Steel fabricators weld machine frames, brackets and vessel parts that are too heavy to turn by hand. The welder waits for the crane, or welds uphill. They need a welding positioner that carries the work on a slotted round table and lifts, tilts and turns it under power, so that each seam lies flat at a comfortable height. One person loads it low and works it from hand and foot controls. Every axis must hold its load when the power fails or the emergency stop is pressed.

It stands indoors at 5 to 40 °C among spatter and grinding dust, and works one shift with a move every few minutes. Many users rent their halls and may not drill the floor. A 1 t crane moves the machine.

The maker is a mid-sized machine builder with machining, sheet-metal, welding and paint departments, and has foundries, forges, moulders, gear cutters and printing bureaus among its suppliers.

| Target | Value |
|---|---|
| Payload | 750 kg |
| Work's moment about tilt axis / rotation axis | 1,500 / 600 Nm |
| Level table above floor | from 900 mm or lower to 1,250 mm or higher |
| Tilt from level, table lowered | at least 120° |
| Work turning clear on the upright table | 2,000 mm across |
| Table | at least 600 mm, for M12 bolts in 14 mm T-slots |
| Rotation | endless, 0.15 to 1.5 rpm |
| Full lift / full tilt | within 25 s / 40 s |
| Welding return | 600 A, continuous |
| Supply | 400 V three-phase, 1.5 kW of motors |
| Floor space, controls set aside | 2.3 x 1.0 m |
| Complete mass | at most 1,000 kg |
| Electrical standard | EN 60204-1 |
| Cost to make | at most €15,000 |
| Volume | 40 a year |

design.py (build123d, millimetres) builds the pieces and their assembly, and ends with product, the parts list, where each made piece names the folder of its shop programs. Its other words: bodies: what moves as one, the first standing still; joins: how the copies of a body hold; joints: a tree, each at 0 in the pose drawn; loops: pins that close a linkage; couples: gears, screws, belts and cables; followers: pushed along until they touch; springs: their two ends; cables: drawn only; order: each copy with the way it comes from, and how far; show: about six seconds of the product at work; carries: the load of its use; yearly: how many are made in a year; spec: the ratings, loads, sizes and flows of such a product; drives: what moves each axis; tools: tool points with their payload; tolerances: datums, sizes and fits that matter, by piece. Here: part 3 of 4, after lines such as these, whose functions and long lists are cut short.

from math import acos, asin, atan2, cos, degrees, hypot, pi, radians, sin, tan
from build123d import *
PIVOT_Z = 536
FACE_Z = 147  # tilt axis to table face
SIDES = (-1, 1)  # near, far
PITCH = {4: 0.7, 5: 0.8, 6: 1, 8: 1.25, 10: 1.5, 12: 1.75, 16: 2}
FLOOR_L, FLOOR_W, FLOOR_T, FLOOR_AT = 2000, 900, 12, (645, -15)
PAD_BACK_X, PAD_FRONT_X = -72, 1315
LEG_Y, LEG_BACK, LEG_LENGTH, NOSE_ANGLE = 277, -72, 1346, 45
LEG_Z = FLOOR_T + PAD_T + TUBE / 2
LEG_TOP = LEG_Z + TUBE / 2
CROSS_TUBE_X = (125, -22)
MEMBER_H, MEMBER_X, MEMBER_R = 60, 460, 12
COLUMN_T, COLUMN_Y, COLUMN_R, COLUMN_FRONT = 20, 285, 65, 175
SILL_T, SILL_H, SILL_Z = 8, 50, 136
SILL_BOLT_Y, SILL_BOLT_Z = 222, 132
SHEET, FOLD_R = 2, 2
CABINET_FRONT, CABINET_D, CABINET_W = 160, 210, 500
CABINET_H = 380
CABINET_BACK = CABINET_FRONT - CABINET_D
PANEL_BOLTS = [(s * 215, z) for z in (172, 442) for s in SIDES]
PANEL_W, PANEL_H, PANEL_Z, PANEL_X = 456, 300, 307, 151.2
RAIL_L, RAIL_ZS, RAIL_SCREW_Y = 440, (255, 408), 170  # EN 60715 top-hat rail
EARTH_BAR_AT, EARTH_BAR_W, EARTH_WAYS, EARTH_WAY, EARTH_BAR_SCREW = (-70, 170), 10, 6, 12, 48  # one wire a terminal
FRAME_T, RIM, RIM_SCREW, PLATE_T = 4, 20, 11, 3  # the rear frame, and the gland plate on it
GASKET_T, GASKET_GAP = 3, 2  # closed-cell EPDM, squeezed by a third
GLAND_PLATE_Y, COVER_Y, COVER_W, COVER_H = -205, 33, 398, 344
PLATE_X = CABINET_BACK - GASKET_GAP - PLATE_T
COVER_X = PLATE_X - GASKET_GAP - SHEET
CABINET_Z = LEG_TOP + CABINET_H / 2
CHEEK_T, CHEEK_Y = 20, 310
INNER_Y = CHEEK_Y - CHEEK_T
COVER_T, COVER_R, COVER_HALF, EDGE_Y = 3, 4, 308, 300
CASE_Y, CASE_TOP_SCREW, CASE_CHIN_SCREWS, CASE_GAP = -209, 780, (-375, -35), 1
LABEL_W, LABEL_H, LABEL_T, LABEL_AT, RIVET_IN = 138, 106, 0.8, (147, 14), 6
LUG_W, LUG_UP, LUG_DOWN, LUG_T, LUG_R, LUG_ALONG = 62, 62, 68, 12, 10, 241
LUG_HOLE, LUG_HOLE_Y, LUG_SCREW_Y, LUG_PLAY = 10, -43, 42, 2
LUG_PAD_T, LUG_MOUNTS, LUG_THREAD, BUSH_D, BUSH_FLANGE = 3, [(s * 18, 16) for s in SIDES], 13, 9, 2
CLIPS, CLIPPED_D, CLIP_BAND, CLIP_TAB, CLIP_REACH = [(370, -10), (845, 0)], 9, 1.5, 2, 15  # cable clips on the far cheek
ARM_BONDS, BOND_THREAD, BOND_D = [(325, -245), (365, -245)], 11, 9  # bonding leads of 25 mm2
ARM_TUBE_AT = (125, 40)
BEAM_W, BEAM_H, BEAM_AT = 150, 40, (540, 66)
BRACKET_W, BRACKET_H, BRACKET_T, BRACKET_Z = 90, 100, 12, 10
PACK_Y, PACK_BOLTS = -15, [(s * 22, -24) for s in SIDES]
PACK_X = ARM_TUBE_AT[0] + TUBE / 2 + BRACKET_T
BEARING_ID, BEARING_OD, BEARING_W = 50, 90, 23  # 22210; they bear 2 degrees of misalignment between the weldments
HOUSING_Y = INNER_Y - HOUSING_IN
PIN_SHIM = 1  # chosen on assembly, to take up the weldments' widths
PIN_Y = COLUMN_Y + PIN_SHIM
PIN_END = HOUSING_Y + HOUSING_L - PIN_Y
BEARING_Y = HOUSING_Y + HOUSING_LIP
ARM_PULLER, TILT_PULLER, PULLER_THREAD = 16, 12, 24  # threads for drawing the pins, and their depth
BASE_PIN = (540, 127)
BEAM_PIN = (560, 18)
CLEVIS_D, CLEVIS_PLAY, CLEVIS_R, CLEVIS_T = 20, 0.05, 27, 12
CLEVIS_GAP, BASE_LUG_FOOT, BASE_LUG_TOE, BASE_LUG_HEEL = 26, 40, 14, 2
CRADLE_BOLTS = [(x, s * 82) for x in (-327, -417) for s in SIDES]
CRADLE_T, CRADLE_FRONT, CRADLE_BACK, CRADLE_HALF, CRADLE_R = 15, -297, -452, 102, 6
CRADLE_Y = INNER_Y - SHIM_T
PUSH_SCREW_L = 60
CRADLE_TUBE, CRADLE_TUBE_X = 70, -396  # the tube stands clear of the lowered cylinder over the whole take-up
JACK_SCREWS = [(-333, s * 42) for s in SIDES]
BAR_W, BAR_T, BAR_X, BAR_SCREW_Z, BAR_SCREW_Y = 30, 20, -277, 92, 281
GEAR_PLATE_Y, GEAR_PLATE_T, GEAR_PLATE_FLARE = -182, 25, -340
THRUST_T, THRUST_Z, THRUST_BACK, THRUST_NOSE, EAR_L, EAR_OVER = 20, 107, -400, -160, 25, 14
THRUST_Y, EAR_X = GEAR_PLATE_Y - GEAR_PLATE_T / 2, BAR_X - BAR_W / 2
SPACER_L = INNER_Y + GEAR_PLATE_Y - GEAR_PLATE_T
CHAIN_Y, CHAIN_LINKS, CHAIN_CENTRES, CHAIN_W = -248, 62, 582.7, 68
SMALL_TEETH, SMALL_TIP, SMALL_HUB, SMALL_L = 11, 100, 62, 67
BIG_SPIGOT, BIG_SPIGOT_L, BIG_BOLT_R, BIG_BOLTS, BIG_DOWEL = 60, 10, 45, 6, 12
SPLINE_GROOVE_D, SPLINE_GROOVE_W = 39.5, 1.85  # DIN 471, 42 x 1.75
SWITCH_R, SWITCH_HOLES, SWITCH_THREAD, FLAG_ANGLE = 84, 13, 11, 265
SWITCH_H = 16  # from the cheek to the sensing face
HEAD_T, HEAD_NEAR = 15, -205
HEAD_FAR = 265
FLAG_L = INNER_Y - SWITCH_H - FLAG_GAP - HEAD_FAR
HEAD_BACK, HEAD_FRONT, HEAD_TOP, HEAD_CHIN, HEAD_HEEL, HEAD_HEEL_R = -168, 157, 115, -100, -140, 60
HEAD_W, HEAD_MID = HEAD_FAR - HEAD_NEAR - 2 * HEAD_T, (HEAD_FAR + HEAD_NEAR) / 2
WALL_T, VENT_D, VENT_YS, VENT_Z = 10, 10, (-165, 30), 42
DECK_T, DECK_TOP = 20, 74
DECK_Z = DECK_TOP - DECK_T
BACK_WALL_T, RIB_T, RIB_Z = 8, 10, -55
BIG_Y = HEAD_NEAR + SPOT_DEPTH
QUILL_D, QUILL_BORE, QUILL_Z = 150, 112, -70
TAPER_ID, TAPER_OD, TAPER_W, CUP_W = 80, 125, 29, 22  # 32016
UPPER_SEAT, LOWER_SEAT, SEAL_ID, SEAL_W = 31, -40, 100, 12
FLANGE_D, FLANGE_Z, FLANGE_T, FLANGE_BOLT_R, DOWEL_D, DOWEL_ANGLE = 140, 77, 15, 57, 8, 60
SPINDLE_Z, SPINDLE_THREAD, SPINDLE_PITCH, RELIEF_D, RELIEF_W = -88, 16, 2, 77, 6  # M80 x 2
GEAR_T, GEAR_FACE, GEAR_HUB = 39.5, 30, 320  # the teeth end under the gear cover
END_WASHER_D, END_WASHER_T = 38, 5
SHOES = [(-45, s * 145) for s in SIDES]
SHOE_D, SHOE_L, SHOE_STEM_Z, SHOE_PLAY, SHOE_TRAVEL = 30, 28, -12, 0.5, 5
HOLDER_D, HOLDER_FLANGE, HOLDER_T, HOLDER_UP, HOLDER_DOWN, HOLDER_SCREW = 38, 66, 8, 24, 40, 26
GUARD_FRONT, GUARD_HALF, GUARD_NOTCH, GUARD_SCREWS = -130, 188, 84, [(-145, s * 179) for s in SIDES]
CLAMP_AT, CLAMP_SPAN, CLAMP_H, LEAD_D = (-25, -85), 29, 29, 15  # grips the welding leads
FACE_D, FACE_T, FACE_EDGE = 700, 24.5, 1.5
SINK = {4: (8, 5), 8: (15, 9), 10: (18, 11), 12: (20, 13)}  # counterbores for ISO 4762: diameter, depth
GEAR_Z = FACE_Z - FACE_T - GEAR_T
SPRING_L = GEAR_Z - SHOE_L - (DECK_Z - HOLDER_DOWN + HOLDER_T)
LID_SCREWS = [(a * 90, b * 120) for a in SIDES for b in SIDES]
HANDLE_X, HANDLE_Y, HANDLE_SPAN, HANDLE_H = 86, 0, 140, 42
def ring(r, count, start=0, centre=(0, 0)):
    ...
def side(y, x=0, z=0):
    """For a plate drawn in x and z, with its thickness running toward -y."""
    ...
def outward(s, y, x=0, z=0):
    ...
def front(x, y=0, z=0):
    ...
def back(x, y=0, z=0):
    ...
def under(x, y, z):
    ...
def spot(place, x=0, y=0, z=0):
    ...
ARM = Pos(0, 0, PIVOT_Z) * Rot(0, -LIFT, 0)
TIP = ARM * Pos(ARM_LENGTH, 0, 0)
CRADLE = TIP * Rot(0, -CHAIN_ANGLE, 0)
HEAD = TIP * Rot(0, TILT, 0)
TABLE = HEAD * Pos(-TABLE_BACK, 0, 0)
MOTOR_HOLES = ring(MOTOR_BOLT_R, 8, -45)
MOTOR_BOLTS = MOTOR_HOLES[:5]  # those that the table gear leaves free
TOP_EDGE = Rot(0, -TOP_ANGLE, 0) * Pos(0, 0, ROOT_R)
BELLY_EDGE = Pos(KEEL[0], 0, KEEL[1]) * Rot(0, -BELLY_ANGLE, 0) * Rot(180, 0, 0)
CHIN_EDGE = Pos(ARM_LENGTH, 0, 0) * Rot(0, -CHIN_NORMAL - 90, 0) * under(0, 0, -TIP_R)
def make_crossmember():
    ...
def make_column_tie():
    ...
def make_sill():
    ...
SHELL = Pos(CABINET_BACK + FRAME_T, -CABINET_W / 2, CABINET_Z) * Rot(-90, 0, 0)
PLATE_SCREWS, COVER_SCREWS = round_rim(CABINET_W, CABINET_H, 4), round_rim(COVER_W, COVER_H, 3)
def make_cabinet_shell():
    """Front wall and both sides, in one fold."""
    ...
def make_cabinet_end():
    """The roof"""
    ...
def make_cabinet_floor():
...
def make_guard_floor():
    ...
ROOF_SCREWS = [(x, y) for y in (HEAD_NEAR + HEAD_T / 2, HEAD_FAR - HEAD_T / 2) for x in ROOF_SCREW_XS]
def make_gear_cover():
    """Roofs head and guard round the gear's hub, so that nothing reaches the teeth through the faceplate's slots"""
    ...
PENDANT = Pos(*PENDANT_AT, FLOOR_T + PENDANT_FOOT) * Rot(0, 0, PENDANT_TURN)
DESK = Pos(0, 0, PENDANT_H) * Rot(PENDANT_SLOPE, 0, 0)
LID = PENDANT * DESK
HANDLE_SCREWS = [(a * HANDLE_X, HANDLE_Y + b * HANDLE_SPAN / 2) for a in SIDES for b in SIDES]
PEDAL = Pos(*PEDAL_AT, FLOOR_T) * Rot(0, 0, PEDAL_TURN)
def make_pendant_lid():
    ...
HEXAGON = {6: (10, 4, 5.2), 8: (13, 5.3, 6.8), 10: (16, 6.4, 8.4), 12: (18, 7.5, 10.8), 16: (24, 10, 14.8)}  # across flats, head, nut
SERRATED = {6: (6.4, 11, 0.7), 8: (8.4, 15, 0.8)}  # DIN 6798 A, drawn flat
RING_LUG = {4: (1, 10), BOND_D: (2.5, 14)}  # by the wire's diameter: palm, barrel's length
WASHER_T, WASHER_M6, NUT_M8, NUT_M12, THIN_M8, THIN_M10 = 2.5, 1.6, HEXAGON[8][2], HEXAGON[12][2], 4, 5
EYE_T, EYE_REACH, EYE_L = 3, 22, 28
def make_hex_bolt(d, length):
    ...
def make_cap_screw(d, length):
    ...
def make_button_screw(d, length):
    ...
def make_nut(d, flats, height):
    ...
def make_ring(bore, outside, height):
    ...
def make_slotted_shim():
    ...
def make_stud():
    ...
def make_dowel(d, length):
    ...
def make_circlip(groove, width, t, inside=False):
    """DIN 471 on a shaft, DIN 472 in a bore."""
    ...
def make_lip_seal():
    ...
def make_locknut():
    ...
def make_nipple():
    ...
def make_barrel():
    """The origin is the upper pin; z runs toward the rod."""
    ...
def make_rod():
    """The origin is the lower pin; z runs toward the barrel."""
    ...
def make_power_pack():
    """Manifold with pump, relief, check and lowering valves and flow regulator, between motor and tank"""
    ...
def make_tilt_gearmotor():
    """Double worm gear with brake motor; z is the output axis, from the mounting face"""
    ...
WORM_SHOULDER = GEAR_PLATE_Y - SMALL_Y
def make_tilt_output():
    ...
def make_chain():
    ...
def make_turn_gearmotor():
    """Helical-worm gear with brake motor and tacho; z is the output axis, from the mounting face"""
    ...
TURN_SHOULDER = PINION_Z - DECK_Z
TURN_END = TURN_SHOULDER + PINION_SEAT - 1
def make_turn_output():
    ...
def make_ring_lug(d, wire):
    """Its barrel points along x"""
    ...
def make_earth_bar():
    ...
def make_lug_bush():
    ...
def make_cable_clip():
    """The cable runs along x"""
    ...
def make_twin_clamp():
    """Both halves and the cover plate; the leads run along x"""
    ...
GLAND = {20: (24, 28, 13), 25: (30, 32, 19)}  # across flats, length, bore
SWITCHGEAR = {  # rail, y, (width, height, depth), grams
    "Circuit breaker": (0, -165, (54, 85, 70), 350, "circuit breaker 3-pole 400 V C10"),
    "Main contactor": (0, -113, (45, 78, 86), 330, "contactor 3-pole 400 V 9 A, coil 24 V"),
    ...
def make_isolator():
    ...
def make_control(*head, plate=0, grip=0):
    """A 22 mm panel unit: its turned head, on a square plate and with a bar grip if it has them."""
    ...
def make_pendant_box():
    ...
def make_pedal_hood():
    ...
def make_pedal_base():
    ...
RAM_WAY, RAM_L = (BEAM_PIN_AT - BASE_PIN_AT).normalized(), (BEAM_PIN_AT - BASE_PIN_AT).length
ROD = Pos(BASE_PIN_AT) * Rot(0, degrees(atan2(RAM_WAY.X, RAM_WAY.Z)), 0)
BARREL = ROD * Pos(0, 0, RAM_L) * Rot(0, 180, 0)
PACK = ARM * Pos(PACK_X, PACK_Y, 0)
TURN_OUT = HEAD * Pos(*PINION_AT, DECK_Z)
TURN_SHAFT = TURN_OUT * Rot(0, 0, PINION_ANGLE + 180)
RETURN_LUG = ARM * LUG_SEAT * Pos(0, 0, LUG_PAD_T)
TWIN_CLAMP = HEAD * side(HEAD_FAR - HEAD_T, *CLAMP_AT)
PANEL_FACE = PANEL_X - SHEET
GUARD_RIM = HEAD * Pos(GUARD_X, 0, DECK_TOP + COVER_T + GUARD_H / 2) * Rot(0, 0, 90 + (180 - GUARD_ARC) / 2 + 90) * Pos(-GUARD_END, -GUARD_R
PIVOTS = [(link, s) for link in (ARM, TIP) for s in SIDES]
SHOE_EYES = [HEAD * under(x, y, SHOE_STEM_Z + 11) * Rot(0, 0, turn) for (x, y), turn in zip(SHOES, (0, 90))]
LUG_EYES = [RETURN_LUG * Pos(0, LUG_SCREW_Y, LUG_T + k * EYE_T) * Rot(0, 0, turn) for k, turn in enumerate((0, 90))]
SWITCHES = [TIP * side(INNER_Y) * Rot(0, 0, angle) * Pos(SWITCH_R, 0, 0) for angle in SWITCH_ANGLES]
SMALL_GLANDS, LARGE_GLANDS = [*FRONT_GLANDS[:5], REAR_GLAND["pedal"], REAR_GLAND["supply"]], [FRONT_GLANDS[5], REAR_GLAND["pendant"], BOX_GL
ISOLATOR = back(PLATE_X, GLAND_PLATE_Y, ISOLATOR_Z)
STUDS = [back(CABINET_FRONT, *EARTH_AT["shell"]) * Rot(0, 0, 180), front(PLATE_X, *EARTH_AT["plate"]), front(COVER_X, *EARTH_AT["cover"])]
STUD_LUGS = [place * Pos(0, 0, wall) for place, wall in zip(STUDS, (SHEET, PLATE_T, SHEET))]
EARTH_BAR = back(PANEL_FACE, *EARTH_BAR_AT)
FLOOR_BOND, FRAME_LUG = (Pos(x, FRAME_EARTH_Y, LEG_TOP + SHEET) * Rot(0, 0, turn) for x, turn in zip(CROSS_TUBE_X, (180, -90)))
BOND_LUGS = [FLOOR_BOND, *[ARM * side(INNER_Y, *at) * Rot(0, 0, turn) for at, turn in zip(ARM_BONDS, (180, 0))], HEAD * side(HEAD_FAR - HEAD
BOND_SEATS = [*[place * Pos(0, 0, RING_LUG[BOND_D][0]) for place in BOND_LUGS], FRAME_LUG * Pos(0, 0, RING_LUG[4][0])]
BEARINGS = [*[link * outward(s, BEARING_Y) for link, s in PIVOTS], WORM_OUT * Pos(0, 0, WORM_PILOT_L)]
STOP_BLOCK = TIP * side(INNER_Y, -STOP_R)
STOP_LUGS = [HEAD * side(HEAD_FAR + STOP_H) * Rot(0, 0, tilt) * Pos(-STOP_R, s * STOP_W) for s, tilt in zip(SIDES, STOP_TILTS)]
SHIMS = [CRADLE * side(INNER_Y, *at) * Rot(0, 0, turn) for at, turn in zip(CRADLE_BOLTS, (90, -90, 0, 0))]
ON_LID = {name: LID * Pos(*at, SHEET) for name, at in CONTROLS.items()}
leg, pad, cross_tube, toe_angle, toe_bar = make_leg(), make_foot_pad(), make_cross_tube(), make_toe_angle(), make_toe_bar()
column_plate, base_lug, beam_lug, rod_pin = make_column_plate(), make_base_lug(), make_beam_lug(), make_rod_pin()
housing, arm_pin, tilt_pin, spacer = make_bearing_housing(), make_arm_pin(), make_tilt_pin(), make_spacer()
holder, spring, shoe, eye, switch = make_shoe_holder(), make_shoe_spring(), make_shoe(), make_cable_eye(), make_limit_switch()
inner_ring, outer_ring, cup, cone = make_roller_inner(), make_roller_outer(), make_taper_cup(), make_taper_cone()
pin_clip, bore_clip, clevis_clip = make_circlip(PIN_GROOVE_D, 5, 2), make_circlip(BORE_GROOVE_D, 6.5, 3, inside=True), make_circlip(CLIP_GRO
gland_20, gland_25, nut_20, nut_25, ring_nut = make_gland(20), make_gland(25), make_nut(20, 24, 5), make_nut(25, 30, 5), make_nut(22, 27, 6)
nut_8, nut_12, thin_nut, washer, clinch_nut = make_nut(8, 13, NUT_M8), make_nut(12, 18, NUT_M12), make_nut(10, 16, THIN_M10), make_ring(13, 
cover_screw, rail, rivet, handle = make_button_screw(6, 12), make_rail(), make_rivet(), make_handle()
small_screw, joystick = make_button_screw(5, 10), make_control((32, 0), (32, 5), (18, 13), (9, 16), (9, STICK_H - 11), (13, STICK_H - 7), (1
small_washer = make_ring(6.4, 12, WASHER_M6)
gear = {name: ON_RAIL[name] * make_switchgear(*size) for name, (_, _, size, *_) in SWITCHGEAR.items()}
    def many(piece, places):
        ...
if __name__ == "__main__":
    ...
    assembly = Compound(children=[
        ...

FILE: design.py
        *[Pos(x, s * LEG_Y, FLOOR_T) * Rot(0, 0, turn) * pad for x, turn in ((PAD_BACK_X, 180), (PAD_FRONT_X, 0)) for s in SIDES],  # Foot pad
        *[Pos(x, 0, LEG_Z) * cross_tube for x in CROSS_TUBE_X],  # Cross tube
        Pos(MEMBER_X, 0, LEG_Z) * make_crossmember(),  # Crossmember-1
        *[side(y, *BASE_PIN) * base_lug for y in (-CLEVIS_GAP / 2, CLEVIS_GAP / 2 + CLEVIS_T)],  # Base lug
        *[side(y, 0, PIVOT_Z) * column_plate for y in (COLUMN_T - COLUMN_Y, COLUMN_Y)],  # Column plate
        side(0, 0, PIVOT_Z) * make_column_tie(),  # Column tie-1
        front(CABINET_FRONT + SILL_T / 2, 0, SILL_Z) * make_sill(),  # Sill-1
        # cabinet
        SHELL * make_cabinet_shell(),  # Cabinet shell-1
        Pos(CABINET_FRONT, 0, LEG_TOP) * make_cabinet_floor(),  # Cabinet floor-1
        Pos(CABINET_FRONT, 0, LEG_TOP + CABINET_H - SHEET) * make_cabinet_end(),  # Cabinet end-1
        back(CABINET_BACK + FRAME_T, 0, CABINET_Z) * make_cabinet_frame(),  # Cabinet frame-1
        back(PLATE_X + PLATE_T + (GASKET_GAP + GASKET_T) / 2, 0, CABINET_Z) * make_plate_gasket(),  # Plate gasket-1
        back(PLATE_X + PLATE_T, 0, CABINET_Z) * make_gland_plate(),  # Gland plate-1
        back(COVER_X + SHEET + (GASKET_GAP + GASKET_T) / 2, COVER_Y, CABINET_Z) * make_cover_gasket(),  # Cover gasket-1
        back(COVER_X + SHEET, COVER_Y, CABINET_Z) * make_service_cover(),  # Service cover-1
        *[back(x, y, CABINET_Z) * Pos(*at) * small_screw for x, y, places in ((PLATE_X, 0, PLATE_SCREWS), (COVER_X, COVER_Y, COVER_SCREWS)) for at in places],  # Cabinet screw
        *many(make_hex_bolt(8, 20), [front(CABINET_FRONT + SILL_T, s * SILL_BOLT_Y, SILL_BOLT_Z) for s in SIDES]),  # Sill bolt
        *[back(CABINET_FRONT - SHEET, s * SILL_BOLT_Y, SILL_BOLT_Z) * nut_8 for s in SIDES],  # Sill nut
        *many(make_hex_bolt(8, 20), [front(CABINET_FRONT, y, z) for y, z in PANEL_BOLTS]),  # Panel bolt
        *[back(x, y, z) * nut_8 for x in (CABINET_FRONT - SHEET, PANEL_FACE) for y, z in PANEL_BOLTS],  # Panel nut
        back(PANEL_X, 0, PANEL_Z) * make_panel(),  # Panel-1
        *[back(PANEL_FACE, 0, z) * rail for z in RAIL_ZS],  # Rail
        *many(make_button_screw(4, 6), [back(PANEL_FACE - 1, y, z) for y, z in RAIL_SCREWS]),  # Rail screw
        *[front(PANEL_X, y, z) * clinch_nut for y, z in RAIL_SCREWS + EARTH_BAR_SCREWS],  # Rail nut
        EARTH_BAR * make_earth_bar(),  # Earth bar-1
        *many(make_cap_screw(4, 16), [back(PANEL_FACE - EARTH_BAR_W, y, z) for y, z in EARTH_BAR_SCREWS]),  # Earth bar screw
        *many(make_stud(), STUDS),  # Earth stud
        *many(make_ring_lug(6, 4), STUD_LUGS),  # Earth lug
        *many(make_ring(*SERRATED[6]), [place * Pos(0, 0, RING_LUG[4][0]) for place in STUD_LUGS]),  # Earth washer
        *many(make_nut(6, 10, HEXAGON[6][2]), [place * Pos(0, 0, RING_LUG[4][0] + SERRATED[6][2]) for place in STUD_LUGS]),  # Earth nut
        FRAME_LUG * make_ring_lug(8, 4),  # Frame lug-1
        *many(make_ring_lug(8, BOND_D), BOND_LUGS),  # Bond lug
        *many(make_ring(*SERRATED[8]), BOND_SEATS),  # Bond washer
        *many(make_hex_bolt(8, 12), [place * Pos(0, 0, SERRATED[8][2]) for place in BOND_SEATS]),  # Bond bolt
        gear["Circuit breaker"],  # Circuit breaker-1
        gear["Main contactor"],  # Main contactor-1
        gear["Pump breaker"],  # Pump breaker-1
        gear["Pump contactor"],  # Pump contactor-1
        gear["Tilt breaker"],  # Tilt breaker-1
        gear["Tilt contactor"],  # Tilt contactor-1
        gear["Power supply"],  # Power supply-1
        gear["Safety relay"],  # Safety relay-1
        gear["Terminals"],  # Terminals-1
        gear["Inverter"],  # Inverter-1
        ISOLATOR * under(0, 0, -PLATE_T) * make_isolator(),  # Isolator-1
        ISOLATOR * make_control((44, 0), (44, 14), plate=64, grip=46),  # Isolator handle-1
        *many(gland_20, SMALL_GLANDS),  # Gland M20
        *[place * under(0, 0, -wall) * nut_20 for place, wall in zip(SMALL_GLANDS, [SHEET] * 5 + [PLATE_T] * 2)],  # Gland nut M20
        *many(gland_25, LARGE_GLANDS),  # Gland M25
        *[place * under(0, 0, -wall) * nut_25 for place, wall in zip(LARGE_GLANDS, (SHEET, PLATE_T, 3))],  # Gland nut M25
        # arm
        ARM * CHEEK_PLACES[-1] * make_near_cheek(),  # Near cheek-1
        ARM * CHEEK_PLACES[1] * make_far_cheek(),  # Far cheek-1
        ARM * Pos(ARM_TUBE_AT[0], 0, ARM_TUBE_AT[1]) * make_arm_tube(),  # Arm tube-1
        ARM * Pos(BEAM_AT[0], 0, BEAM_AT[1]) * make_lift_beam(),  # Lift beam-1
        *[ARM * side(y, *BEAM_PIN) * beam_lug for y in (-CLEVIS_GAP / 2, CLEVIS_GAP / 2 + CLEVIS_T)],  # Beam lug
        ARM * front(PACK_X - BRACKET_T, PACK_Y, BRACKET_Z) * make_pack_bracket(),  # Pack bracket-1
        CRADLE * Pos(BAR_X, INNER_Y - BAR_T / 2, 0) * make_tension_bar(),  # Tension bar-1
        STOP_BLOCK * make_stop_block(),  # Stop block-1
        *[link * outward(s, HOUSING_Y) * housing for link, s in PIVOTS],  # Bearing housing
        *many(inner_ring, BEARINGS),  # Bearing inner ring
        *many(outer_ring, BEARINGS),  # Bearing outer ring
        *[link * outward(s, BEARING_Y + BEARING_W) * Rot(0, 0, -50) * pin_clip for link, s in PIVOTS],  # Pin circlip
        *[link * outward(s, BEARING_Y + BEARING_W) * Rot(0, 0, 175) * bore_clip for link, s in PIVOTS],  # Housing circlip
        *many(make_ring(BEARING_ID + 0.2, 62, PIN_SHIM), [link * outward(s, COLUMN_Y) for link, s in PIVOTS]),  # Pin shim
        *[ARM * outward(s, PIN_Y) * arm_pin for s in SIDES],  # Arm pin
        *[TIP * outward(s, PIN_Y) * tilt_pin for s in SIDES],  # Tilt pin
        # it is jammed at the thread's end, and is for drawing the pin: it would bend under a sling
        ARM * outward(-1, PIN_Y + PIN_END - PULLER_THREAD + 60) * make_hex_bolt(ARM_PULLER, 60),  # Puller bolt-1
        *many(make_cable_clip(), [ARM * side(INNER_Y, *at) for at in CLIPS]),  # Cable clip
        *[ARM * side(INNER_Y - CLIP_TAB, x, z + CLIP_REACH) * cover_screw for x, z in CLIPS],  # Clip screw
        ARM * TOP_EDGE * make_top_cover(),  # Top cover-1
        ARM * BELLY_EDGE * make_belly_cover(),  # Belly cover-1
        ARM * CASE * make_case_strip(),  # Case strip-1
        CRADLE * side(CASE_Y) * make_case_wall(),  # Case wall-1
        CRADLE * side(CASE_Y) * make_chain_shield(),  # Chain shield-1
        *many(make_chain_hood(), [CRADLE * place for place in HOODS]),  # Chain hood
        *[CRADLE * hole * Pos(0, 0, SHEET) * cover_screw for hole in HOOD_HOLES],  # Hood screw
        *[ARM * hole * Pos(0, 0, COVER_T) * cover_screw for s in SIDES for hole in TOP_HOLES[s]],  # Top screw
        *[ARM * hole * Pos(0, 0, COVER_T) * cover_screw for s in SIDES for hole in BELLY_HOLES[s]],  # Belly screw
        *[ARM * hole * Pos(0, 0, SHEET) * cover_screw for hole in CASE_HOLES],  # Case screw
        ARM * side(-CHEEK_Y, *LABEL_AT) * make_rating_plate(),  # Rating plate-1
        *[ARM * side(-CHEEK_Y, *LABEL_AT) * Pos(x, y, LABEL_T) * rivet for x, y in RIVETS],  # Rivet
        # lift
        BARREL * make_barrel(),  # Cylinder barrel-1
        ROD * make_rod(),  # Cylinder rod-1
        side(0, *BASE_PIN) * rod_pin,  # Rod pin-1
        ARM * side(0, *BEAM_PIN) * rod_pin,  # Barrel pin-1
        *[outward(s, CLIP_AT, *BASE_PIN) * clevis_clip for s in SIDES],  # Rod circlip
        *[ARM * outward(s, CLIP_AT, *BEAM_PIN) * clevis_clip for s in SIDES],  # Barrel circlip
        PACK * make_power_pack(),  # Power pack-1
        *many(make_hex_bolt(10, 30), [PACK * back(-BRACKET_T, y, z) for y, z in PACK_BOLTS]),  # Pack bolt
        # tilt
        CRADLE * side(CRADLE_Y) * make_cradle_end(),  # Cradle end-1
        *many(make_slotted_shim(), SHIMS),  # Cradle shim
        CRADLE * side(GEAR_PLATE_Y) * make_gear_plate(),  # Gear plate-1
        CRADLE * Pos(CRADLE_TUBE_X, GEAR_PLATE_Y + CRADLE_TUBE_L / 2, 0) * make_cradle_tube(),  # Cradle tube-1
        *[CRADLE * side(GEAR_PLATE_Y - GEAR_PLATE_T, *at) * spacer for at in CRADLE_BOLTS],  # Spacer
        *many(make_chain_guide(), [CRADLE * side(SPACER_L / 2 - INNER_Y, *at) for at in CRADLE_BOLTS[:2]]),  # Chain guide
        *many(make_thrust_bracket(), [CRADLE * Pos(0, -INNER_Y, s * THRUST_Z - THRUST_T / 2) for s in SIDES]),  # Thrust bracket
        *many(make_hex_bolt(10, PUSH_SCREW_L), [CRADLE * front(CRADLE_FRONT + PUSH_SCREW_L, THRUST_Y, s * THRUST_Z) for s in SIDES]),  # Thrust screw
        *[CRADLE * front(EAR_X + EAR_L, THRUST_Y, s * THRUST_Z) * thin_nut for s in SIDES],  # Thrust nut
        *many(make_hex_bolt(12, 150), [CRADLE * outward(-1, CHEEK_Y + WASHER_T, *at) for at in CRADLE_BOLTS]),  # Near cradle bolt
        *many(make_hex_bolt(12, 55), [CRADLE * outward(1, CHEEK_Y + WASHER_T, *at) for at in CRADLE_BOLTS]),  # Far cradle bolt
        *[CRADLE * outward(s, CHEEK_Y, *at) * washer for s in SIDES for at in CRADLE_BOLTS],  # Bolt washer
        *[CRADLE * outward(-s, y, *at) * washer for s, y in zip(SIDES, (GEAR_PLATE_Y, CRADLE_T - CRADLE_Y)) for at in CRADLE_BOLTS],  # Nut washer
        *[CRADLE * outward(-s, y + WASHER_T, *at) * nut_12 for s, y in zip(SIDES, (GEAR_PLATE_Y, CRADLE_T - CRADLE_Y)) for at in CRADLE_BOLTS],  # Cradle nut
        # they push the cradle against the spacers while its shims go in
        *many(make_cap_screw(6, 20), [CRADLE * side(INNER_Y - 20, *at) for at in JACK_SCREWS]),  # Jack screw
        *many(make_hex_bolt(8, PUSH_SCREW_L), [CRADLE * front(CRADLE_FRONT + PUSH_SCREW_L, BAR_SCREW_Y, s * BAR_SCREW_Z) for s in SIDES]),  # Tension screw
        *many(make_nut(8, 13, THIN_M8), [CRADLE * front(BAR_X + BAR_W / 2, BAR_SCREW_Y, s * BAR_SCREW_Z) for s in SIDES]),  # Tension nut
        WORM_OUT * make_tilt_gearmotor(),  # Tilt gearmotor-1
        WORM_SHAFT_PLACE * make_tilt_output(),  # Tilt output-1
        *many(make_hex_bolt(10, 40), [WORM_OUT * Pos(*at, GEAR_PLATE_T) for at in WORM_HOLES]),  # Gearmotor bolt
        WORM_SHAFT_PLACE * Pos(0, 0, WORM_SHOULDER) * make_drive_sprocket(),  # Drive sprocket-1
        WORM_SHAFT_PLACE * Pos(0, 0, WORM_SHOULDER + SMALL_L) * make_circlip(SPLINE_GROOVE_D, 4.5, 1.75),  # Sprocket circlip-1
        CRADLE * side(CHAIN_Y) * make_chain(),  # Chain-1
        HEAD * side(BIG_Y) * make_tilt_sprocket(),  # Tilt sprocket-1
        *many(make_cap_screw(12, 80), [HEAD * side(SINK[12][1] - COLUMN_Y, *at) for at in ring(BIG_BOLT_R, BIG_BOLTS)]),  # Sprocket screw
        *many(make_dowel(BIG_DOWEL, 30), [HEAD * side(HEAD_NEAR + HEAD_T - 1, *at) for at in BIG_DOWELS]),  # Sprocket dowel
        *many(switch, SWITCHES),  # Limit switch
        *many(make_cap_screw(4, 20), [ARM * side(INNER_Y - SWITCH_H + SINK[4][1], *at) for at in SWITCH_SCREWS]),  # Switch screw
        # head
        HEAD * side(HEAD_NEAR + HEAD_T) * make_near_side(),  # Near side-1
        HEAD * side(HEAD_FAR) * make_far_side(),  # Far side-1
        HEAD * outward(1, HEAD_FAR) * make_tilt_hub(),  # Tilt hub-1
        HEAD * side(HEAD_FAR + FLAG_L) * Rot(0, 0, FLAG_ANGLE) * Pos(SWITCH_R, 0, 0) * make_tilt_flag(),  # Tilt flag-1
        *many(make_stop_lug(), STOP_LUGS),  # Stop lug
        HEAD * front(HEAD_FRONT - WALL_T) * make_front_wall(),  # Front wall-1
        HEAD * front(HEAD_BACK, HEAD_MID, RIB_Z) * make_back_wall(),  # Back wall-1
        HEAD * front(HEAD_BACK, HEAD_FAR - HEAD_T, DECK_TOP) * make_gear_shield(),  # Gear shield-1
        TABLE * back(RIB_T / 2, -QUILL_D / 2, RIB_Z) * make_near_rib(),  # Near rib-1
        TABLE * front(-RIB_T / 2, QUILL_D / 2, RIB_Z) * make_far_rib(),  # Far rib-1
        HEAD * Pos(0, 0, DECK_Z) * make_deck(),  # Deck-1
        TABLE * make_spindle_tube(),  # Spindle tube-1
        TABLE * NIPPLE * make_nipple(),  # Grease nipple-1
        *many(cup, [TABLE * Pos(0, 0, UPPER_SEAT), TABLE * under(0, 0, LOWER_SEAT)]),  # Taper cup
        *many(cone, [TABLE * Pos(0, 0, UPPER_SEAT), TABLE * under(0, 0, LOWER_SEAT)]),  # Taper cone
        TABLE * Pos(0, 0, DECK_TOP - SEAL_W) * make_lip_seal(),  # Lip seal-1
        TABLE * under(0, 0, LOWER_SEAT - TAPER_W) * make_ring(TAPER_ID + 0.1, TAPER_OD - 1, 0.5),  # Sealing ring-1
        TABLE * under(0, 0, LOWER_SEAT - TAPER_W - 0.5) * make_locknut(),  # Locknut-1
        TABLE * make_spindle(),  # Spindle-1
        TABLE * Pos(0, 0, GEAR_Z) * make_table_gear(),  # Table gear-1
        TABLE * Pos(*DOWEL_AT, FLANGE_Z + 1) * make_dowel(DOWEL_D, 30),  # Dowel-1
        *many(make_cap_screw(10, 35), [TABLE * Pos(*at, GEAR_Z + GEAR_T - SINK[10][1]) for at in FLANGE_BOLTS]),  # Gear screw
        TABLE * Pos(0, 0, FACE_Z - FACE_T) * make_faceplate(),  # Faceplate-1
        *many(make_cap_screw(10, 35), [TABLE * Pos(*at, FACE_Z - SINK[10][1]) for at in FACE_HOLES]),  # Faceplate screw
        TURN_OUT * make_turn_gearmotor(),  # Rotation gearmotor-1
        TURN_SHAFT * make_turn_output(),  # Rotation output-1
        *many(make_cap_screw(8, 25), [TURN_OUT * Pos(*at, DECK_T - SINK[8][1]) for at in MOTOR_BOLTS]),  # Gearmotor screw
        TURN_SHAFT * Pos(0, 0, TURN_SHOULDER) * make_pinion(),  # Pinion-1
        TURN_SHAFT * Pos(0, 0, TURN_END + 1) * make_end_washer(),  # End washer-1
        TURN_SHAFT * Pos(0, 0, TURN_END + 1 + END_WASHER_T) * make_hex_bolt(10, 25),  # Pinion bolt-1
        HEAD * Pos(0, 0, DECK_TOP) * make_guard_floor(),  # Guard floor-1
        GUARD_RIM * make_guard_rim(),  # Guard rim-1
        *[HEAD * Pos(*at, DECK_TOP + COVER_T) * small_screw for at in GUARD_SCREWS],  # Guard screw
        HEAD * Pos(0, 0, HEAD_TOP) * make_gear_cover(),  # Gear cover-1
        *[HEAD * Pos(*at, HEAD_TOP + SHEET) * small_screw for at in ROOF_SCREWS],  # Gear cover screw
        # welding return
        *[HEAD * Pos(*at, DECK_Z) * holder for at in SHOES],  # Shoe holder
        *many(small_washer, [HEAD * under(*at, DECK_Z - HOLDER_T) for at in HOLDER_SCREWS]),  # Holder washer
        *many(make_cap_screw(6, 20), [HEAD * under(*at, DECK_Z - HOLDER_T - WASHER_M6) for at in HOLDER_SCREWS]),  # Holder screw
        *[HEAD * Pos(*at, GEAR_Z - SHOE_L - SPRING_L) * spring for at in SHOES],  # Shoe spring
        *[HEAD * Pos(*at, 0) * shoe for at in SHOES],  # Current shoe
        *[place * Pos(0, 0, z) * thin_nut for z in (-THIN_M10, EYE_T) for place in SHOE_EYES],  # Shoe nut
        *many(eye, SHOE_EYES + LUG_EYES),  # Cable eye
        TWIN_CLAMP * make_twin_clamp(),  # Lead clamp-1
        TWIN_CLAMP * Pos(0, 0, CLAMP_H) * make_hex_bolt(8, 40),  # Clamp bolt-1
        ARM * LUG_SEAT * make_lug_pad(),  # Lug pad-1
        RETURN_LUG * make_return_lug(),  # Return lug-1
        *many(make_lug_bush(), [RETURN_LUG * Pos(*at, LUG_T) for at in LUG_MOUNTS]),  # Lug bush
        *[RETURN_LUG * Pos(*at, LUG_T + BUSH_FLANGE) * small_washer for at in LUG_MOUNTS],  # Lug washer
        *many(make_cap_screw(6, 30), [RETURN_LUG * Pos(*at, LUG_T + BUSH_FLANGE + WASHER_M6) for at in LUG_MOUNTS]),  # Lug screw

        RETURN_LUG * Pos(0, LUG_SCREW_Y, LUG_T + 2 * EYE_T) * make_hex_bolt(10, 16),  # Return bolt-1
        # pendant and foot switch
        PENDANT * make_pendant_box(),  # Pendant box-1
        LID * make_pendant_lid(),  # Pendant lid-1
        *many(make_button_screw(4, 10), [LID * Pos(*at, SHEET) for at in LID_SCREWS]),  # Lid screw
        *[LID * Pos(s * HANDLE_X, HANDLE_Y, SHEET) * handle for s in SIDES],  # Handle
        *[LID * under(*at, 0) * small_screw for at in HANDLE_SCREWS],  # Handle screw
        ON_LID["start"] * make_control((36, 0), (36, 13), (30, 13), (30, 15)),  # Start button-1
        ON_LID["reset"] * make_control((28, 0), (28, 10), (25, 10), (25, 20, 2)),  # Reset button-1
        ON_LID["speed"] * make_control((30, 0), (28, 16), plate=50, grip=30),  # Speed knob-1
        *many(joystick, [ON_LID["lift"], ON_LID["tilt"]]),  # Joystick
        ON_LID["stop"] * make_control((30, 0), (30, 14), (24, 14), (24, 22), (40, 24), (40, 40, 4)),  # Emergency stop-1
        *[place * under(0, 0, -SHEET) * ring_nut for place in ON_LID.values()],  # Ring nut
        PEDAL * make_pedal_base(),  # Foot switch-1
        PEDAL * make_pedal_hood(),  # Foot switch hood-1
    ])


# ================================================================ product
def named(name, *numbers):
    """Copies by their numbers; one number n gives the first n."""
    return [f"{name}-{k}" for k in (range(1, numbers[0] + 1) if len(numbers) == 1 else numbers)]


def one(*names):
    return [f"{name}-1" for name in names]


def made(material, finish, *names, **more):
    return {name: {"folder": name.lower().replace(" ", "_"), "material": material, "finish": finish, **more} for name in names}


def thread(d, pitch, start, end, male=False):
    return {"male": male, "d": d, "pitch": pitch, "from": list(start), "to": list(end)}


def tapped(d, depth, places):
    return [thread(d, PITCH[d], place.position, spot(place, z=-depth)) for place in places]


def unit(what, finish, material, grams, **more):
    return {"bought": what, "finish": finish, "material": material, "grams": grams, **more}


def way(frame, x=0, y=0, z=0):
    return spot(frame, x, y, z) - frame.position


def put(copies, direction=None, travel=None, **more):
    """One step: a list of copies, one copy, a group, or a piece that is there once."""
    if isinstance(copies, str):
        copies = [copies] if "-" in copies or "@" in copies else one(copies)
    return {"put": copies, **({"from": direction, "travel": travel} if direction else {}), **more}


def group(name, *steps):
    return {"group": name, "steps": list(steps)}


def pairs(first, second, how):
    return [[a, b, how] for a, b in zip(first, second)]


def welds(hub, *others):
    return [[hub, other, "weld"] for other in others]


GREY, STEEL, BLACK, DRIVE = "#c4c7c0 paint", "steel", "black plastic", "#5f6a70 paint"
S355, S235, DC01 = "structural steel S355", "mild steel S235", "steel DC01"
X, Y, Z = Vector(1, 0, 0), Vector(0, 1, 0), Vector(0, 0, 1)
ARM_X, ARM_Z, CHAIN_X, CHAIN_Z, HEAD_X, HEAD_Z = (way(frame, *axis) for frame in (ARM, CRADLE, HEAD) for axis in ((1, 0, 0), (0, 0, 1)))
TOP_OUT, BELLY_OUT, CHIN_OUT, LID_UP = (way(frame, z=1) for frame in (ARM * TOP_EDGE, ARM * BELLY_EDGE, ARM * CHIN_EDGE, LID))
TOP_WAY = way(ARM * TOP_EDGE, 1)
STEM = [thread(22, 1.5, (0, 0, 0), (0, 0, -14), male=True)]
GLAND_THREAD = {d: [thread(d, 1.5, (0, 0, 0), (0, 0, -9), male=True)] for d in GLAND}
CYLINDER = "hydraulic cylinder, single-acting, 60/40 x 355, with rupture valve in the cap and maintenance-free spherical bearings GE 20 FW-2RS in both eyes"
TILT_UNIT = "geared motor 400 V 0.37 kW, double worm 1000:1, with brake and splined shaft 8 x 42 x 48"
PIVOT_BEARING = "sealed spherical roller bearing SB 22210 SS, 50 x 90 x 23"
TURN_UNIT = "geared motor 400 V 0.37 kW, helical-worm 140:1, with brake, tacho and splined shaft 6 x 28 x 34"
FOOT_SWITCH = "foot switch 24 V, with hood"
MAIN_SWITCH = "main switch 3-pole 400 V 20 A, with lockable handle"

PIECES = {
    **made(S235, "#6d7073 steel", "Floor plate"),
    **made(S235, STEEL, "Toe angle", "Toe bar"),
    **made(S355, GREY, "Leg", "Lifting eye", "Foot pad", "Cross tube", "Crossmember", "Base lug", "Column plate", "Column tie", "Near cheek", "Far cheek", "Arm tube", "Lift beam", "Beam lug", "Pack bracket",
           "Tension bar", "Bearing housing", "Cradle end", "Gear plate", "Cradle tube", "Near side", "Far side", "Tilt hub", "Tilt flag", "Front wall", "Back wall",
           "Near rib", "Far rib", "Deck", "Spindle tube", "Spacer", "Thrust bracket", "Gear shield", "Stop block", "Stop lug"),
    **made(S235, GREY, "Sill", "Top cover", "Belly cover", "Chain shield", "Guard floor", "Cabinet frame"),
    **made(DC01, GREY, "Cabinet shell", "Cabinet end", "Cabinet floor", "Service cover", "Gland plate", "Case strip", "Case wall", "Chain hood", "Guard rim", "Gear cover"),
    **made("foam", "black rubber", "Plate gasket", "Cover gasket"),
    **made("acetal (POM)", BLACK, "Chain guide"),
    **made("galvanised steel DX51D", "zinc steel", "Panel"),
    **made(S235, "black paint", "Return lug"),
    **made(S355, "zinc steel", "End washer"),
    **made("alloy steel 42CrMo4", STEEL, "Arm pin", "Tilt pin", "Rod pin"),
    **made("alloy steel 42CrMo4", STEEL, "Barrel pin", folder="rod_pin"),
    **made("steel C45", STEEL, "Tilt sprocket", "Drive sprocket"),
    **made("alloy steel 42CrMo4", STEEL, "Table gear"),  # quenched and tempered, as sold
    **made("steel C45", STEEL, "Spindle", threads=[thread(TAPER_ID, SPINDLE_PITCH, (0, 0, SPINDLE_Z), (0, 0, SPINDLE_Z + SPINDLE_THREAD), male=True)]),
    **made("case-hardening steel 16MnCr5", STEEL, "Pinion"),
    **made(S355, "#8f8d8a steel", "Faceplate"),
    **made("aluminium 5052-H32", "aluminium", "Rating plate"),
    **made("aluminium 5052-H32", "dark grey paint", "Pendant lid"),
    **made("phenolic laminate", "brown plastic", "Shoe holder", "Lug pad"),
    **made("spring steel", STEEL, "Shoe spring"),
    # Screws in the drives, the head and the welding return are set in thread-locking compound.
    **{name: {"bought": standard} for name, standard in {
        "Cabinet screw": "ISO7380 M5x10", "Gear cover screw": "ISO7380 M5x10", "Earth bar screw": "ISO4762 M4x16", "Bond bolt": "ISO4017 M8x12",
        "Sill bolt": "ISO4017 M8x20", "Sill nut": "ISO4032 M8", "Panel bolt": "ISO4017 M8x20",
        "Panel nut": "ISO4032 M8", "Rail screw": "ISO7380 M4x6", "Earth stud": "STUD M6x16", "Earth nut": "ISO4032 M6", "Puller bolt": "ISO4017 M16x60", "Top screw": "ISO7380 M6x12",
        "Belly screw": "ISO7380 M6x12", "Case screw": "ISO7380 M6x12", "Pack bolt": "ISO4017 M10x30", "Near cradle bolt": "ISO4017 M12x150",
        "Far cradle bolt": "ISO4017 M12x55", "Bolt washer": "ISO7089 M12", "Nut washer": "ISO7089 M12", "Cradle nut": "ISO4032 M12", "Jack screw": "ISO4762 M6x20",
        "Tension screw": "ISO4017 M8x60", "Tension nut": "ISO4035 M8", "Gearmotor bolt": "ISO4017 M10x40", "Sprocket screw": "ISO4762 M12x80", "Switch screw": "ISO4762 M4x20",
        "Dowel": "ISO2338 8x30", "Gear screw": "ISO4762 M10x35", "Faceplate screw": "ISO4762 M10x35", "Gearmotor screw": "ISO4762 M8x25", "Pinion bolt": "ISO4017 M10x25",
        "Guard screw": "ISO7380 M5x10", "Holder screw": "ISO4762 M6x20", "Shoe nut": "ISO4035 M10", "Return bolt": "ISO4017 M10x16", "Lid screw": "ISO7380 M4x10",
        "Handle screw": "ISO7380 M5x10", "Holder washer": "ISO7089 M6", "Rail nut": "CLINCH M4", "Thrust screw": "ISO4017 M10x60", "Thrust nut": "ISO4035 M10", "Hood screw": "ISO7380 M6x12",
        "Sprocket dowel": "ISO2338 12x30", "Lug washer": "ISO7089 M6", "Lug screw": "ISO4762 M6x30", "Clamp bolt": "ISO4017 M8x40", "Clip screw": "ISO7380 M6x12"}.items()},
    "Rivet": unit("ISO 8746 grooved pin with round head 3 x 8", STEEL, STEEL, 0.6),
    "Earth bar": unit("earth bar 10 x 10, six screw terminals for 6 mm2", "brass", "brass", 80),
    "Earth lug": unit("crimp ring terminal 4 mm2 M6", "copper", "copper", 2),
    "Frame lug": unit("crimp ring terminal 4 mm2 M8", "copper", "copper", 3),
    "Bond lug": unit("crimp cable lug 25 mm2 M8", "copper", "copper", 11),
    "Earth washer": unit("DIN 6798 A serrated lock washer M6", "zinc steel", "spring steel", 0.4),
    "Bond washer": unit("DIN 6798 A serrated lock washer M8", "zinc steel", "spring steel", 0.8),
    "Pin shim": unit("DIN 988 shim ring 50 x 62 x 1", STEEL, STEEL, 8),
    "Cradle shim": unit("slotted machine shim 36 x 36 x 1, for M12", STEEL, "stainless steel 304", 8),
    "Lug bush": unit("flanged insulating bush for M6, 9 x 14", "brown plastic", "phenolic laminate", 1),
    "Cable clip": unit("DIN 3016 rubber-lined clip 9 x 12", "zinc steel", STEEL, 6),
    "Lead clamp": unit("DIN 3015-3 twin clamp 2 x 15, with cover plate", BLACK, "PP", 60),
    "Pin circlip": unit("DIN 471 circlip 50 x 2", "blackened steel", "spring steel", 11, flexible=True),
    "Housing circlip": unit("DIN 472 circlip 90 x 3", "blackened steel", "spring steel", 38, flexible=True),
    "Rod circlip": unit("DIN 471 circlip 20 x 1.2", STEEL, "spring steel", 1.3, flexible=True),
    "Barrel circlip": unit("DIN 471 circlip 20 x 1.2", STEEL, "spring steel", 1.3, flexible=True),
    "Sprocket circlip": unit("DIN 471 circlip 42 x 1.75", STEEL, "spring steel", 6.5, flexible=True),
    "Bearing inner ring": unit(PIVOT_BEARING, STEEL, "bearing steel", 190),
    "Bearing outer ring": unit(PIVOT_BEARING, STEEL, "bearing steel", 420),
    "Taper cup": unit("tapered roller bearing 32016, 80 x 125 x 29", STEEL, "bearing steel", 400),
    "Taper cone": unit("tapered roller bearing 32016, 80 x 125 x 29", STEEL, "bearing steel", 870),
    "Lip seal": unit("DIN 3760 shaft seal 100 x 125 x 12", "black rubber", "rubber NBR", 70),
    "Sealing ring": unit("steel sealing ring for 32016", "zinc steel", STEEL, 25),
    "Locknut": unit("self-locking bearing locknut M80 x 2", STEEL, STEEL, 400, threads=[thread(TAPER_ID, SPINDLE_PITCH, (0, 0, 0), (0, 0, 15))]),
    "Grease nipple": unit("DIN 71412 grease nipple M6", "zinc steel", STEEL, 3, threads=[thread(6, 1, (0, 0, 1), (0, 0, -5), male=True)]),
    "Cylinder barrel": unit(CYLINDER, GREY, STEEL, 4900),
    "Cylinder rod": unit(CYLINDER, "chrome", STEEL, 4700),
    "Power pack": unit("hydraulic power pack 400 V 0.75 kW, 2.7 l/min, 130 bar, 2.5 l tank, check valve, lowering valve 24 V with hand release, "
                       "and pressure-compensated lowering flow regulator 2.7 l/min", DRIVE, "aluminium", 19000, threads=tapped(10, 20, [back(0, y, z) for y, z in PACK_BOLTS])),
    "Tilt gearmotor": unit(TILT_UNIT, DRIVE, "cast iron", 36000, threads=tapped(10, 18, [Pos(*at) for at in WORM_HOLES])),
    "Tilt output": unit(TILT_UNIT, STEEL, STEEL, 3900),
    "Chain": unit("duplex roller chain ISO 606 16B-2, pitch 25.4 mm, 62 links, 1575 mm long, straight plates, heavy-duty grade of 140 kN, with connecting link", "blackened steel", STEEL, 8500),
    "Rotation gearmotor": unit(TURN_UNIT, DRIVE, "cast iron", 20000, threads=tapped(8, 16, [Pos(*at) for at in MOTOR_HOLES])),
    "Rotation output": unit(TURN_UNIT, STEEL, STEEL, 1400, threads=tapped(10, 22, [Pos(0, 0, TURN_END)])),
    "Current shoe": unit("copper-graphite welding current shoe 400 A, M10 stem", "copper", "copper", 190, threads=[thread(10, 1.5, (0, 0, SHOE_STEM_Z), (0, 0, SHOE_STEM_Z + 22), male=True)]),
    "Cable eye": unit("crimp cable lug 70 mm2 M10, angled", "copper", "copper", 40),
    "Limit switch": unit("inductive proximity switch 24 V, 4 mm range, flat 40 x 26 x 16, with counterbored holes", BLACK, "PBT", 45),
    "Rail": unit("top-hat rail EN 60715, 35 x 7.5 x 440", "zinc steel", STEEL, 145),
    **{name: unit(what, "light grey plastic", "PA6", grams) for name, (*_, grams, what) in SWITCHGEAR.items()},
    "Isolator": unit(MAIN_SWITCH, BLACK, "PA6", 120, threads=[thread(22, 1.5, (0, 0, 0), (0, 0, 16))]),
    "Isolator handle": unit(MAIN_SWITCH, "red plastic", "PA6", 60, threads=STEM),
    "Gland M20": unit("cable gland M20 x 1.5", "#6b7075 plastic", "PA6", 12, threads=GLAND_THREAD[20]),
    "Gland M25": unit("nickel-plated brass cable gland M25 x 1.5", "chrome", "brass", 60, threads=GLAND_THREAD[25]),
    **{f"Gland nut M{d}": unit(f"gland locknut M{d} x 1.5", "#6b7075 plastic", "PA6", 3, threads=[thread(d, 1.5, (0, 0, 0), (0, 0, 5))]) for d in GLAND},
    "Pendant box": unit("desk enclosure 200 x 260, with feet", "#e2e0d2 paint", "aluminium", 1300, threads=tapped(4, 10, [DESK * Pos(*at) for at in LID_SCREWS])),
    "Handle": unit("bow handle 140 mm", "aluminium", "aluminium", 65, threads=tapped(5, 10, [under(0, s * HANDLE_SPAN / 2, 0) for s in SIDES])),
    "Start button": unit("push button 22 mm 24 V", "#14805a plastic", "PA6", 35, threads=STEM),
    "Reset button": unit("lit push button 22 mm 24 V", "white plastic", "PA6", 35, threads=STEM),
    "Speed knob": unit("potentiometer 10 k with direction switch, 22 mm", "#3a3c3e plastic", "PA6", 50, threads=STEM),
    "Joystick": unit("joystick switch 22 mm 24 V, spring return", BLACK, "PA6", 60, threads=STEM),
    "Emergency stop": unit("emergency stop button 22 mm 24 V", "#d8453c plastic", "PA6", 60, threads=STEM),
    "Ring nut": unit("ring nut M22 x 1.5", BLACK, "PA6", 3, threads=[thread(22, 1.5, (0, 0, 0), (0, 0, 6))]),
    "Foot switch": unit(FOOT_SWITCH, BLACK, "PA6", 700),
    "Foot switch hood": unit(FOOT_SWITCH, "#d8453c paint", "aluminium", 600),
}

BODIES = {
    "base": one("Floor plate"),
    "arm": [
        *one("Near cheek", "Far cheek", "Arm tube", "Lift beam", "Pack bracket", "Return lug", "Tension bar", "Top cover", "Belly cover", "Case strip", "Case wall", "Rating plate",
             "Barrel pin", "Power pack", "Cradle end", "Gear plate", "Cradle tube", "Tilt gearmotor", "Chain", "Return bolt", "Lug pad", "Chain shield", "Stop block"),
        *[copy for name, count in {
            "Beam lug": 2, "Bearing housing": 4, "Bearing outer ring": 5, "Housing circlip": 4, "Top screw": 6, "Belly screw": 4, "Case screw": 3, "Rivet": 4, "Barrel circlip": 2,
            "Pack bolt": 2, "Spacer": 4, "Near cradle bolt": 4, "Far cradle bolt": 4, "Bolt washer": 8, "Nut washer": 8, "Cradle nut": 8, "Jack screw": 2, "Tension screw": 2, "Tension nut": 2,
            "Gearmotor bolt": 8, "Limit switch": 2, "Switch screw": 4, "Cradle shim": 4, "Thrust bracket": 2, "Thrust screw": 2, "Thrust nut": 2, "Hood screw": 4,
            "Lug bush": 2, "Lug washer": 2, "Lug screw": 2, "Cable clip": 2, "Clip screw": 2, "Chain hood": 2, "Chain guide": 2}.items() for copy in named(name, count)],
        *named("Cable eye", 3, 4), *named("Bond lug", 2, 3), *named("Bond washer", 2, 3), *named("Bond bolt", 2, 3)],
    "barrel": one("Cylinder barrel"),
    "rod": one("Cylinder rod"),
    "tilt shaft": [*one("Tilt output", "Drive sprocket", "Sprocket circlip"), "Bearing inner ring-5"],
    "head": [
        *one("Near side", "Far side", "Tilt hub", "Tilt flag", "Front wall", "Back wall", "Near rib", "Far rib", "Deck", "Spindle tube", "Grease nipple", "Lip seal", "Tilt sprocket",
             "Rotation gearmotor", "Guard floor", "Guard rim", "Gear shield", "Gear cover", "Lead clamp", "Clamp bolt"), "Bond lug-4", "Bond washer-4", "Bond bolt-4",
        *[copy for name, count in {
            "Tilt pin": 2, "Sprocket screw": 6, "Sprocket dowel": 3, "Taper cup": 2, "Gearmotor screw": 5, "Guard screw": 2, "Shoe holder": 2, "Holder washer": 4, "Holder screw": 4, "Shoe spring": 2,
            "Stop lug": 2, "Gear cover screw": 4}.items() for copy in named(name, count)],
        *named("Bearing inner ring", 3, 4), *named("Pin circlip", 3, 4), *named("Pin shim", 3, 4)],
    "table": [*one("Spindle", "Table gear", "Dowel", "Faceplate", "Locknut", "Sealing ring"), *named("Taper cone", 2), *named("Gear screw", 6), *named("Faceplate screw", 6)],
    "pinion": one("Rotation output", "Pinion", "End washer", "Pinion bolt"),
    **{f"shoe {k}": [f"Current shoe-{k}", f"Cable eye-{k}", *named("Shoe nut", k, k + 2)] for k in (1, 2)},
}

JOINS = [  # all welds are MAG fillets; those on sheet are stitched, but for the cabinet's seams, and the spacers are only tacked
    *[join for k in (1, 2) for join in welds(f"Leg-{k}", f"Foot pad-{k}", f"Foot pad-{k + 2}", "Cross tube-1", "Cross tube-2", "Crossmember-1", f"Column plate-{k}")],
    *welds("Crossmember-1", *named("Base lug", 2)),
    *welds("Leg-1", *named("Lifting eye", 1, 2)),
    *welds("Leg-2", *named("Lifting eye", 3, 4)),
    *welds("Sill-1", *named("Column plate", 2)),
    *welds("Column tie-1", *named("Column plate", 2)),
    *welds("Floor plate-1", *named("Foot pad", 2), *named("Toe angle", 4)),
    *pairs(named("Toe bar", 1, 1, 2, 2), named("Toe angle", 4), "weld"),
    *welds("Cabinet shell-1", *one("Cabinet floor", "Cabinet end")),
    *welds("Cabinet frame-1", *one("Cabinet shell", "Cabinet floor", "Cabinet end")),
    *pairs(named("Rail nut", 6), one("Panel") * 6, "press"),
    *pairs(named("Earth stud", 3), one("Cabinet shell", "Gland plate", "Service cover"), "press"),
    *[[f"{name}-1", f"Rail-{rail + 1}", "snap"] for name, (rail, *_) in SWITCHGEAR.items()],
    *welds("Near cheek-1", "Arm tube-1", "Lift beam-1", *named("Bearing housing", 1, 3), *named("Spacer", 4), *named("Thrust bracket", 2)),
    *welds("Chain shield-1", *named("Thrust bracket", 2)),
    *welds("Far cheek-1", "Arm tube-1", "Lift beam-1", "Tension bar-1", "Stop block-1", *named("Bearing housing", 2, 4)),
    *welds("Lift beam-1", *named("Beam lug", 2)),
    *welds("Arm tube-1", "Pack bracket-1"),
    *welds("Cradle tube-1", "Cradle end-1", "Gear plate-1"),
    *welds("Case strip-1", "Case wall-1"),
    *welds("Guard rim-1", "Guard floor-1"),
    *welds("Deck-1", *one("Spindle tube", "Near side", "Far side", "Front wall", "Back wall", "Gear shield")),
    *welds("Near side-1", *one("Front wall", "Back wall", "Near rib")),
    *welds("Far side-1", *one("Front wall", "Back wall", "Far rib", "Tilt hub", "Tilt flag", "Gear shield"), *named("Stop lug", 2)),
    *welds("Spindle tube-1", "Near rib-1", "Far rib-1"),
    *pairs(named("Arm pin", 2) + named("Tilt pin", 2), named("Column plate", 2) + one("Tilt sprocket", "Tilt hub"), "press"),
    *pairs(named("Bearing inner ring", 5), named("Arm pin", 2) + named("Tilt pin", 2) + one("Tilt output"), "press"),
    *pairs(named("Bearing outer ring", 5), named("Bearing housing", 4) + one("Gear plate"), "press"),
    *pairs(named("Pin circlip", 4), named("Arm pin", 2) + named("Tilt pin", 2), "snap"),
    *pairs(named("Housing circlip", 4), named("Bearing housing", 4), "snap"),
    *pairs(named("Rod circlip", 2) + named("Barrel circlip", 2) + one("Sprocket circlip"), one("Rod pin", "Rod pin", "Barrel pin", "Barrel pin", "Tilt output"), "snap"),
    *pairs(named("Taper cup", 2) + one("Lip seal"), one("Spindle tube") * 3, "press"),
    *pairs(named("Taper cone", 2) + one("Dowel"), one("Spindle") * 3, "press"),
    *pairs(named("Sprocket dowel", 3), one("Near side") * 3, "press"),
    *pairs(named("Rivet", 4), one("Near cheek") * 4, "press"),
    *pairs(one("Pendant box", "Foot switch"), one("Floor plate") * 2, "rests"),
]


def pivot_steps(pin, first):
    """Shims, pins, bearings and circlips of one axis, from both sides."""
    return [step for k, s in enumerate(SIDES) for step in (
        put(f"Pin shim-{first + k}", s * Y, 50), put(f"{pin}-{k + 1}", s * Y, 90), put([f"Bearing inner ring-{first + k}", f"Bearing outer ring-{first + k}"], s * Y, 40),
        put(f"Housing circlip-{first + k}", s * Y, 20), put(f"Pin circlip-{first + k}", s * Y, 20))]


def earthed(k, direction):
    """Lug, serrated washer and nut on one of the cabinet's studs."""
    return [put(f"{name}-{k}", direction, 30) for name in ("Earth lug", "Earth washer", "Earth nut")]


def bonded(path, *numbers):
    """Lugs, serrated washers and bolts of the bonding leads."""
    return [put([f"{name}-{k}" for k in numbers], path=path) for name in ("Bond lug", "Bond washer", "Bond bolt")]


ORDER = [
    # column, crossmember, lift beam and each cheek are welded and bored by themselves, while they still fit the machines
    group("column", put("Column plate-1"), put(one("Column tie", "Sill"), Y, 50), put("Column plate-2", Y, 50)),
    group("crossmember", put("Crossmember"), put(named("Base lug", 2), X + Z, 80)),
    group("frame", put("Leg-1"), put(named("Cross tube", 2), Y, 100), put("@crossmember", Y, 100), put("Leg-2", Y, 100), put(named("Foot pad", 4), -Z, 50),
          put(named("Lifting eye", 1, 2), -Y, 50), put(named("Lifting eye", 3, 4), Y, 50), put("@column", Z, 100)),
    put("Floor plate"), put("@frame", Z, 100), put(named("Toe angle", 4), Z, 60), put(named("Toe bar", 2), Z, 60),
    group("panel",
          put("Panel"), put(named("Rail nut", 6), X, 30), put(named("Rail", 2) + one("Earth bar"), -X, 30), put(named("Rail screw", 4) + named("Earth bar screw", 2), -X, 30),
          put(one(*SWITCHGEAR), -X, 40)),
    group("gland plate",
          put("Gland plate"), put([*named("Gland M20", 6, 7), "Gland M25-2", "Isolator handle-1", "Earth stud-2"], -X, 30),
          put([*named("Gland nut M20", 6, 7), "Gland nut M25-2", "Isolator-1"], X, 30), *earthed(2, X)),
    group("service cover", put("Service cover"), put("Earth stud-3", -X, 30), *earthed(3, X)),
    group("cabinet",
          put("Cabinet shell"), put("Cabinet floor", -Z, 50), put("Cabinet end", Z, 50), put("Cabinet frame", -X, 50),
          put([*named("Gland M20", 5), "Gland M25-1", *named("Panel bolt", 4), "Earth stud-1"], X, 30),
          put([*named("Gland nut M20", 5), "Gland nut M25-1", *named("Panel nut", 4)], -X, 30), *earthed(1, -X)),
    put("@cabinet", -X, 300), put(named("Sill bolt", 2), X, 40), put(named("Sill nut", 2), path=[-30 * X, 25 * Z, -260 * X]),
    put("Frame lug", Z, 30), *bonded([40 * Z, -260 * X], 1), put("Bond washer-5", Z, 30), put("Bond bolt-5", Z, 30),
    put("@panel", -X, 260), put(named("Panel nut", 5, 6, 7, 8), -X, 30),
    put("Plate gasket", -X, 30), put("@gland plate", -X, 90), put(named("Cabinet screw", len(PLATE_SCREWS)), -X, 30),
    put("Cover gasket", -X, 30), put("@service cover", -X, 40), put(named("Cabinet screw", len(PLATE_SCREWS + COVER_SCREWS))[len(PLATE_SCREWS):], -X, 30),
    group("cradle",
          put("Cradle tube"), put("Cradle end", Y, 40), put("Gear plate", -Y, 40), put(named("Jack screw", 2), -Y, 30),
          put(one("Tilt gearmotor", "Tilt output"), Y, 130), put(named("Gearmotor bolt", 8), -Y, 50), put(["Bearing inner ring-5", "Bearing outer ring-5"], -Y, 110),
          put("Drive sprocket", -Y, 90), put("Sprocket circlip", -Y, 15), put("Chain hood-2", CHAIN_Z, 110), put(named("Hood screw", 3, 4), CHAIN_Z, 25)),
    group("near cheek",
          put("Near cheek"), put(named("Bearing housing", 1, 3), -Y, 50), put(named("Spacer", 4) + named("Thrust bracket", 2), Y, 50), put("Chain shield", Y, 50)),
    group("far cheek", put("Far cheek"), put(named("Bearing housing", 2, 4), Y, 50), put(one("Tension bar", "Stop block"), -Y, 50)),
    group("lift beam", put("Lift beam"), put(named("Beam lug", 2), -ARM_Z, 50)),
    group("arm",
          put("@far cheek"), put("Arm tube", -Y, 50), put("@lift beam", -Y, 50), put("Pack bracket", ARM_X, 40), put("@near cheek", -Y, 120),
          put(named("Chain guide", 2), Y, 90), put(named("Cable clip", 2), -Y, 30), put(named("Clip screw", 2), -Y, 30), *bonded([-20 * Y], 2, 3),
          put("Power pack", ARM_Z, 200), put(named("Pack bolt", 2), -ARM_X, 50),
          put("@cradle", path=[-26 * CHAIN_X, -400 * CHAIN_Z]), put("Cradle shim-1", -CHAIN_Z, 45), put("Cradle shim-2", CHAIN_Z, 45),
          put("Cradle shim-3", path=[-65 * CHAIN_X, -300 * CHAIN_Z]), put("Cradle shim-4", path=[-65 * CHAIN_X, -450 * CHAIN_Z]),
          put(named("Bolt washer", 4), -Y, 20), put(named("Near cradle bolt", 4), -Y, 160), put(named("Nut washer", 4), path=[25 * Y, 520 * CHAIN_X]), put(named("Cradle nut", 4), path=[25 * Y, 520 * CHAIN_X]),
          put(named("Bolt washer", 5, 6, 7, 8), Y, 20), put(named("Far cradle bolt", 4), Y, 70),
          put(named("Nut washer", 5, 6, 7, 8), path=[-25 * Y, 520 * CHAIN_X]), put(named("Cradle nut", 5, 6, 7, 8), path=[-25 * Y, 520 * CHAIN_X]),
          put(named("Tension nut", 2) + named("Thrust nut", 2), CHAIN_X, 20), put(named("Tension screw", 2) + named("Thrust screw", 2), CHAIN_X, 60),
          put(named("Limit switch", 2), -Y, 30), put(named("Switch screw", 4), -Y, 40),
          put("Lug pad", -Y, 20), put("Return lug", -Y, 30), put(named("Lug bush", 2), -Y, 30), put(named("Lug washer", 2), -Y, 20), put(named("Lug screw", 2), -Y, 40),
          put("Cable eye-3", -Y, 20), put("Cable eye-4", -Y, 20), put("Return bolt", -Y, 30),
          put(one("Cylinder barrel", "Cylinder rod"), -RAM_WAY, 420), put("Barrel pin", path=[120 * Y, -400 * ARM_Z]), put("Barrel circlip-1", -Y, 10), put("Barrel circlip-2", Y, 10),
          put("Rating plate", -Y, 20), put(named("Rivet", 4), -Y, 20)),
    put("@arm", Z, 600), *pivot_steps("Arm pin", 1), put("Puller bolt", -Y, 40),
    put("Rod pin", -Y, 80), put("Rod circlip-1", -Y, 15), put("Rod circlip-2", Y, 15),
    group("guard", put("Guard floor"), put("Guard rim", HEAD_Z, 50)),
    group("spindle", put("Spindle"), put("Dowel", HEAD_Z, 40)),
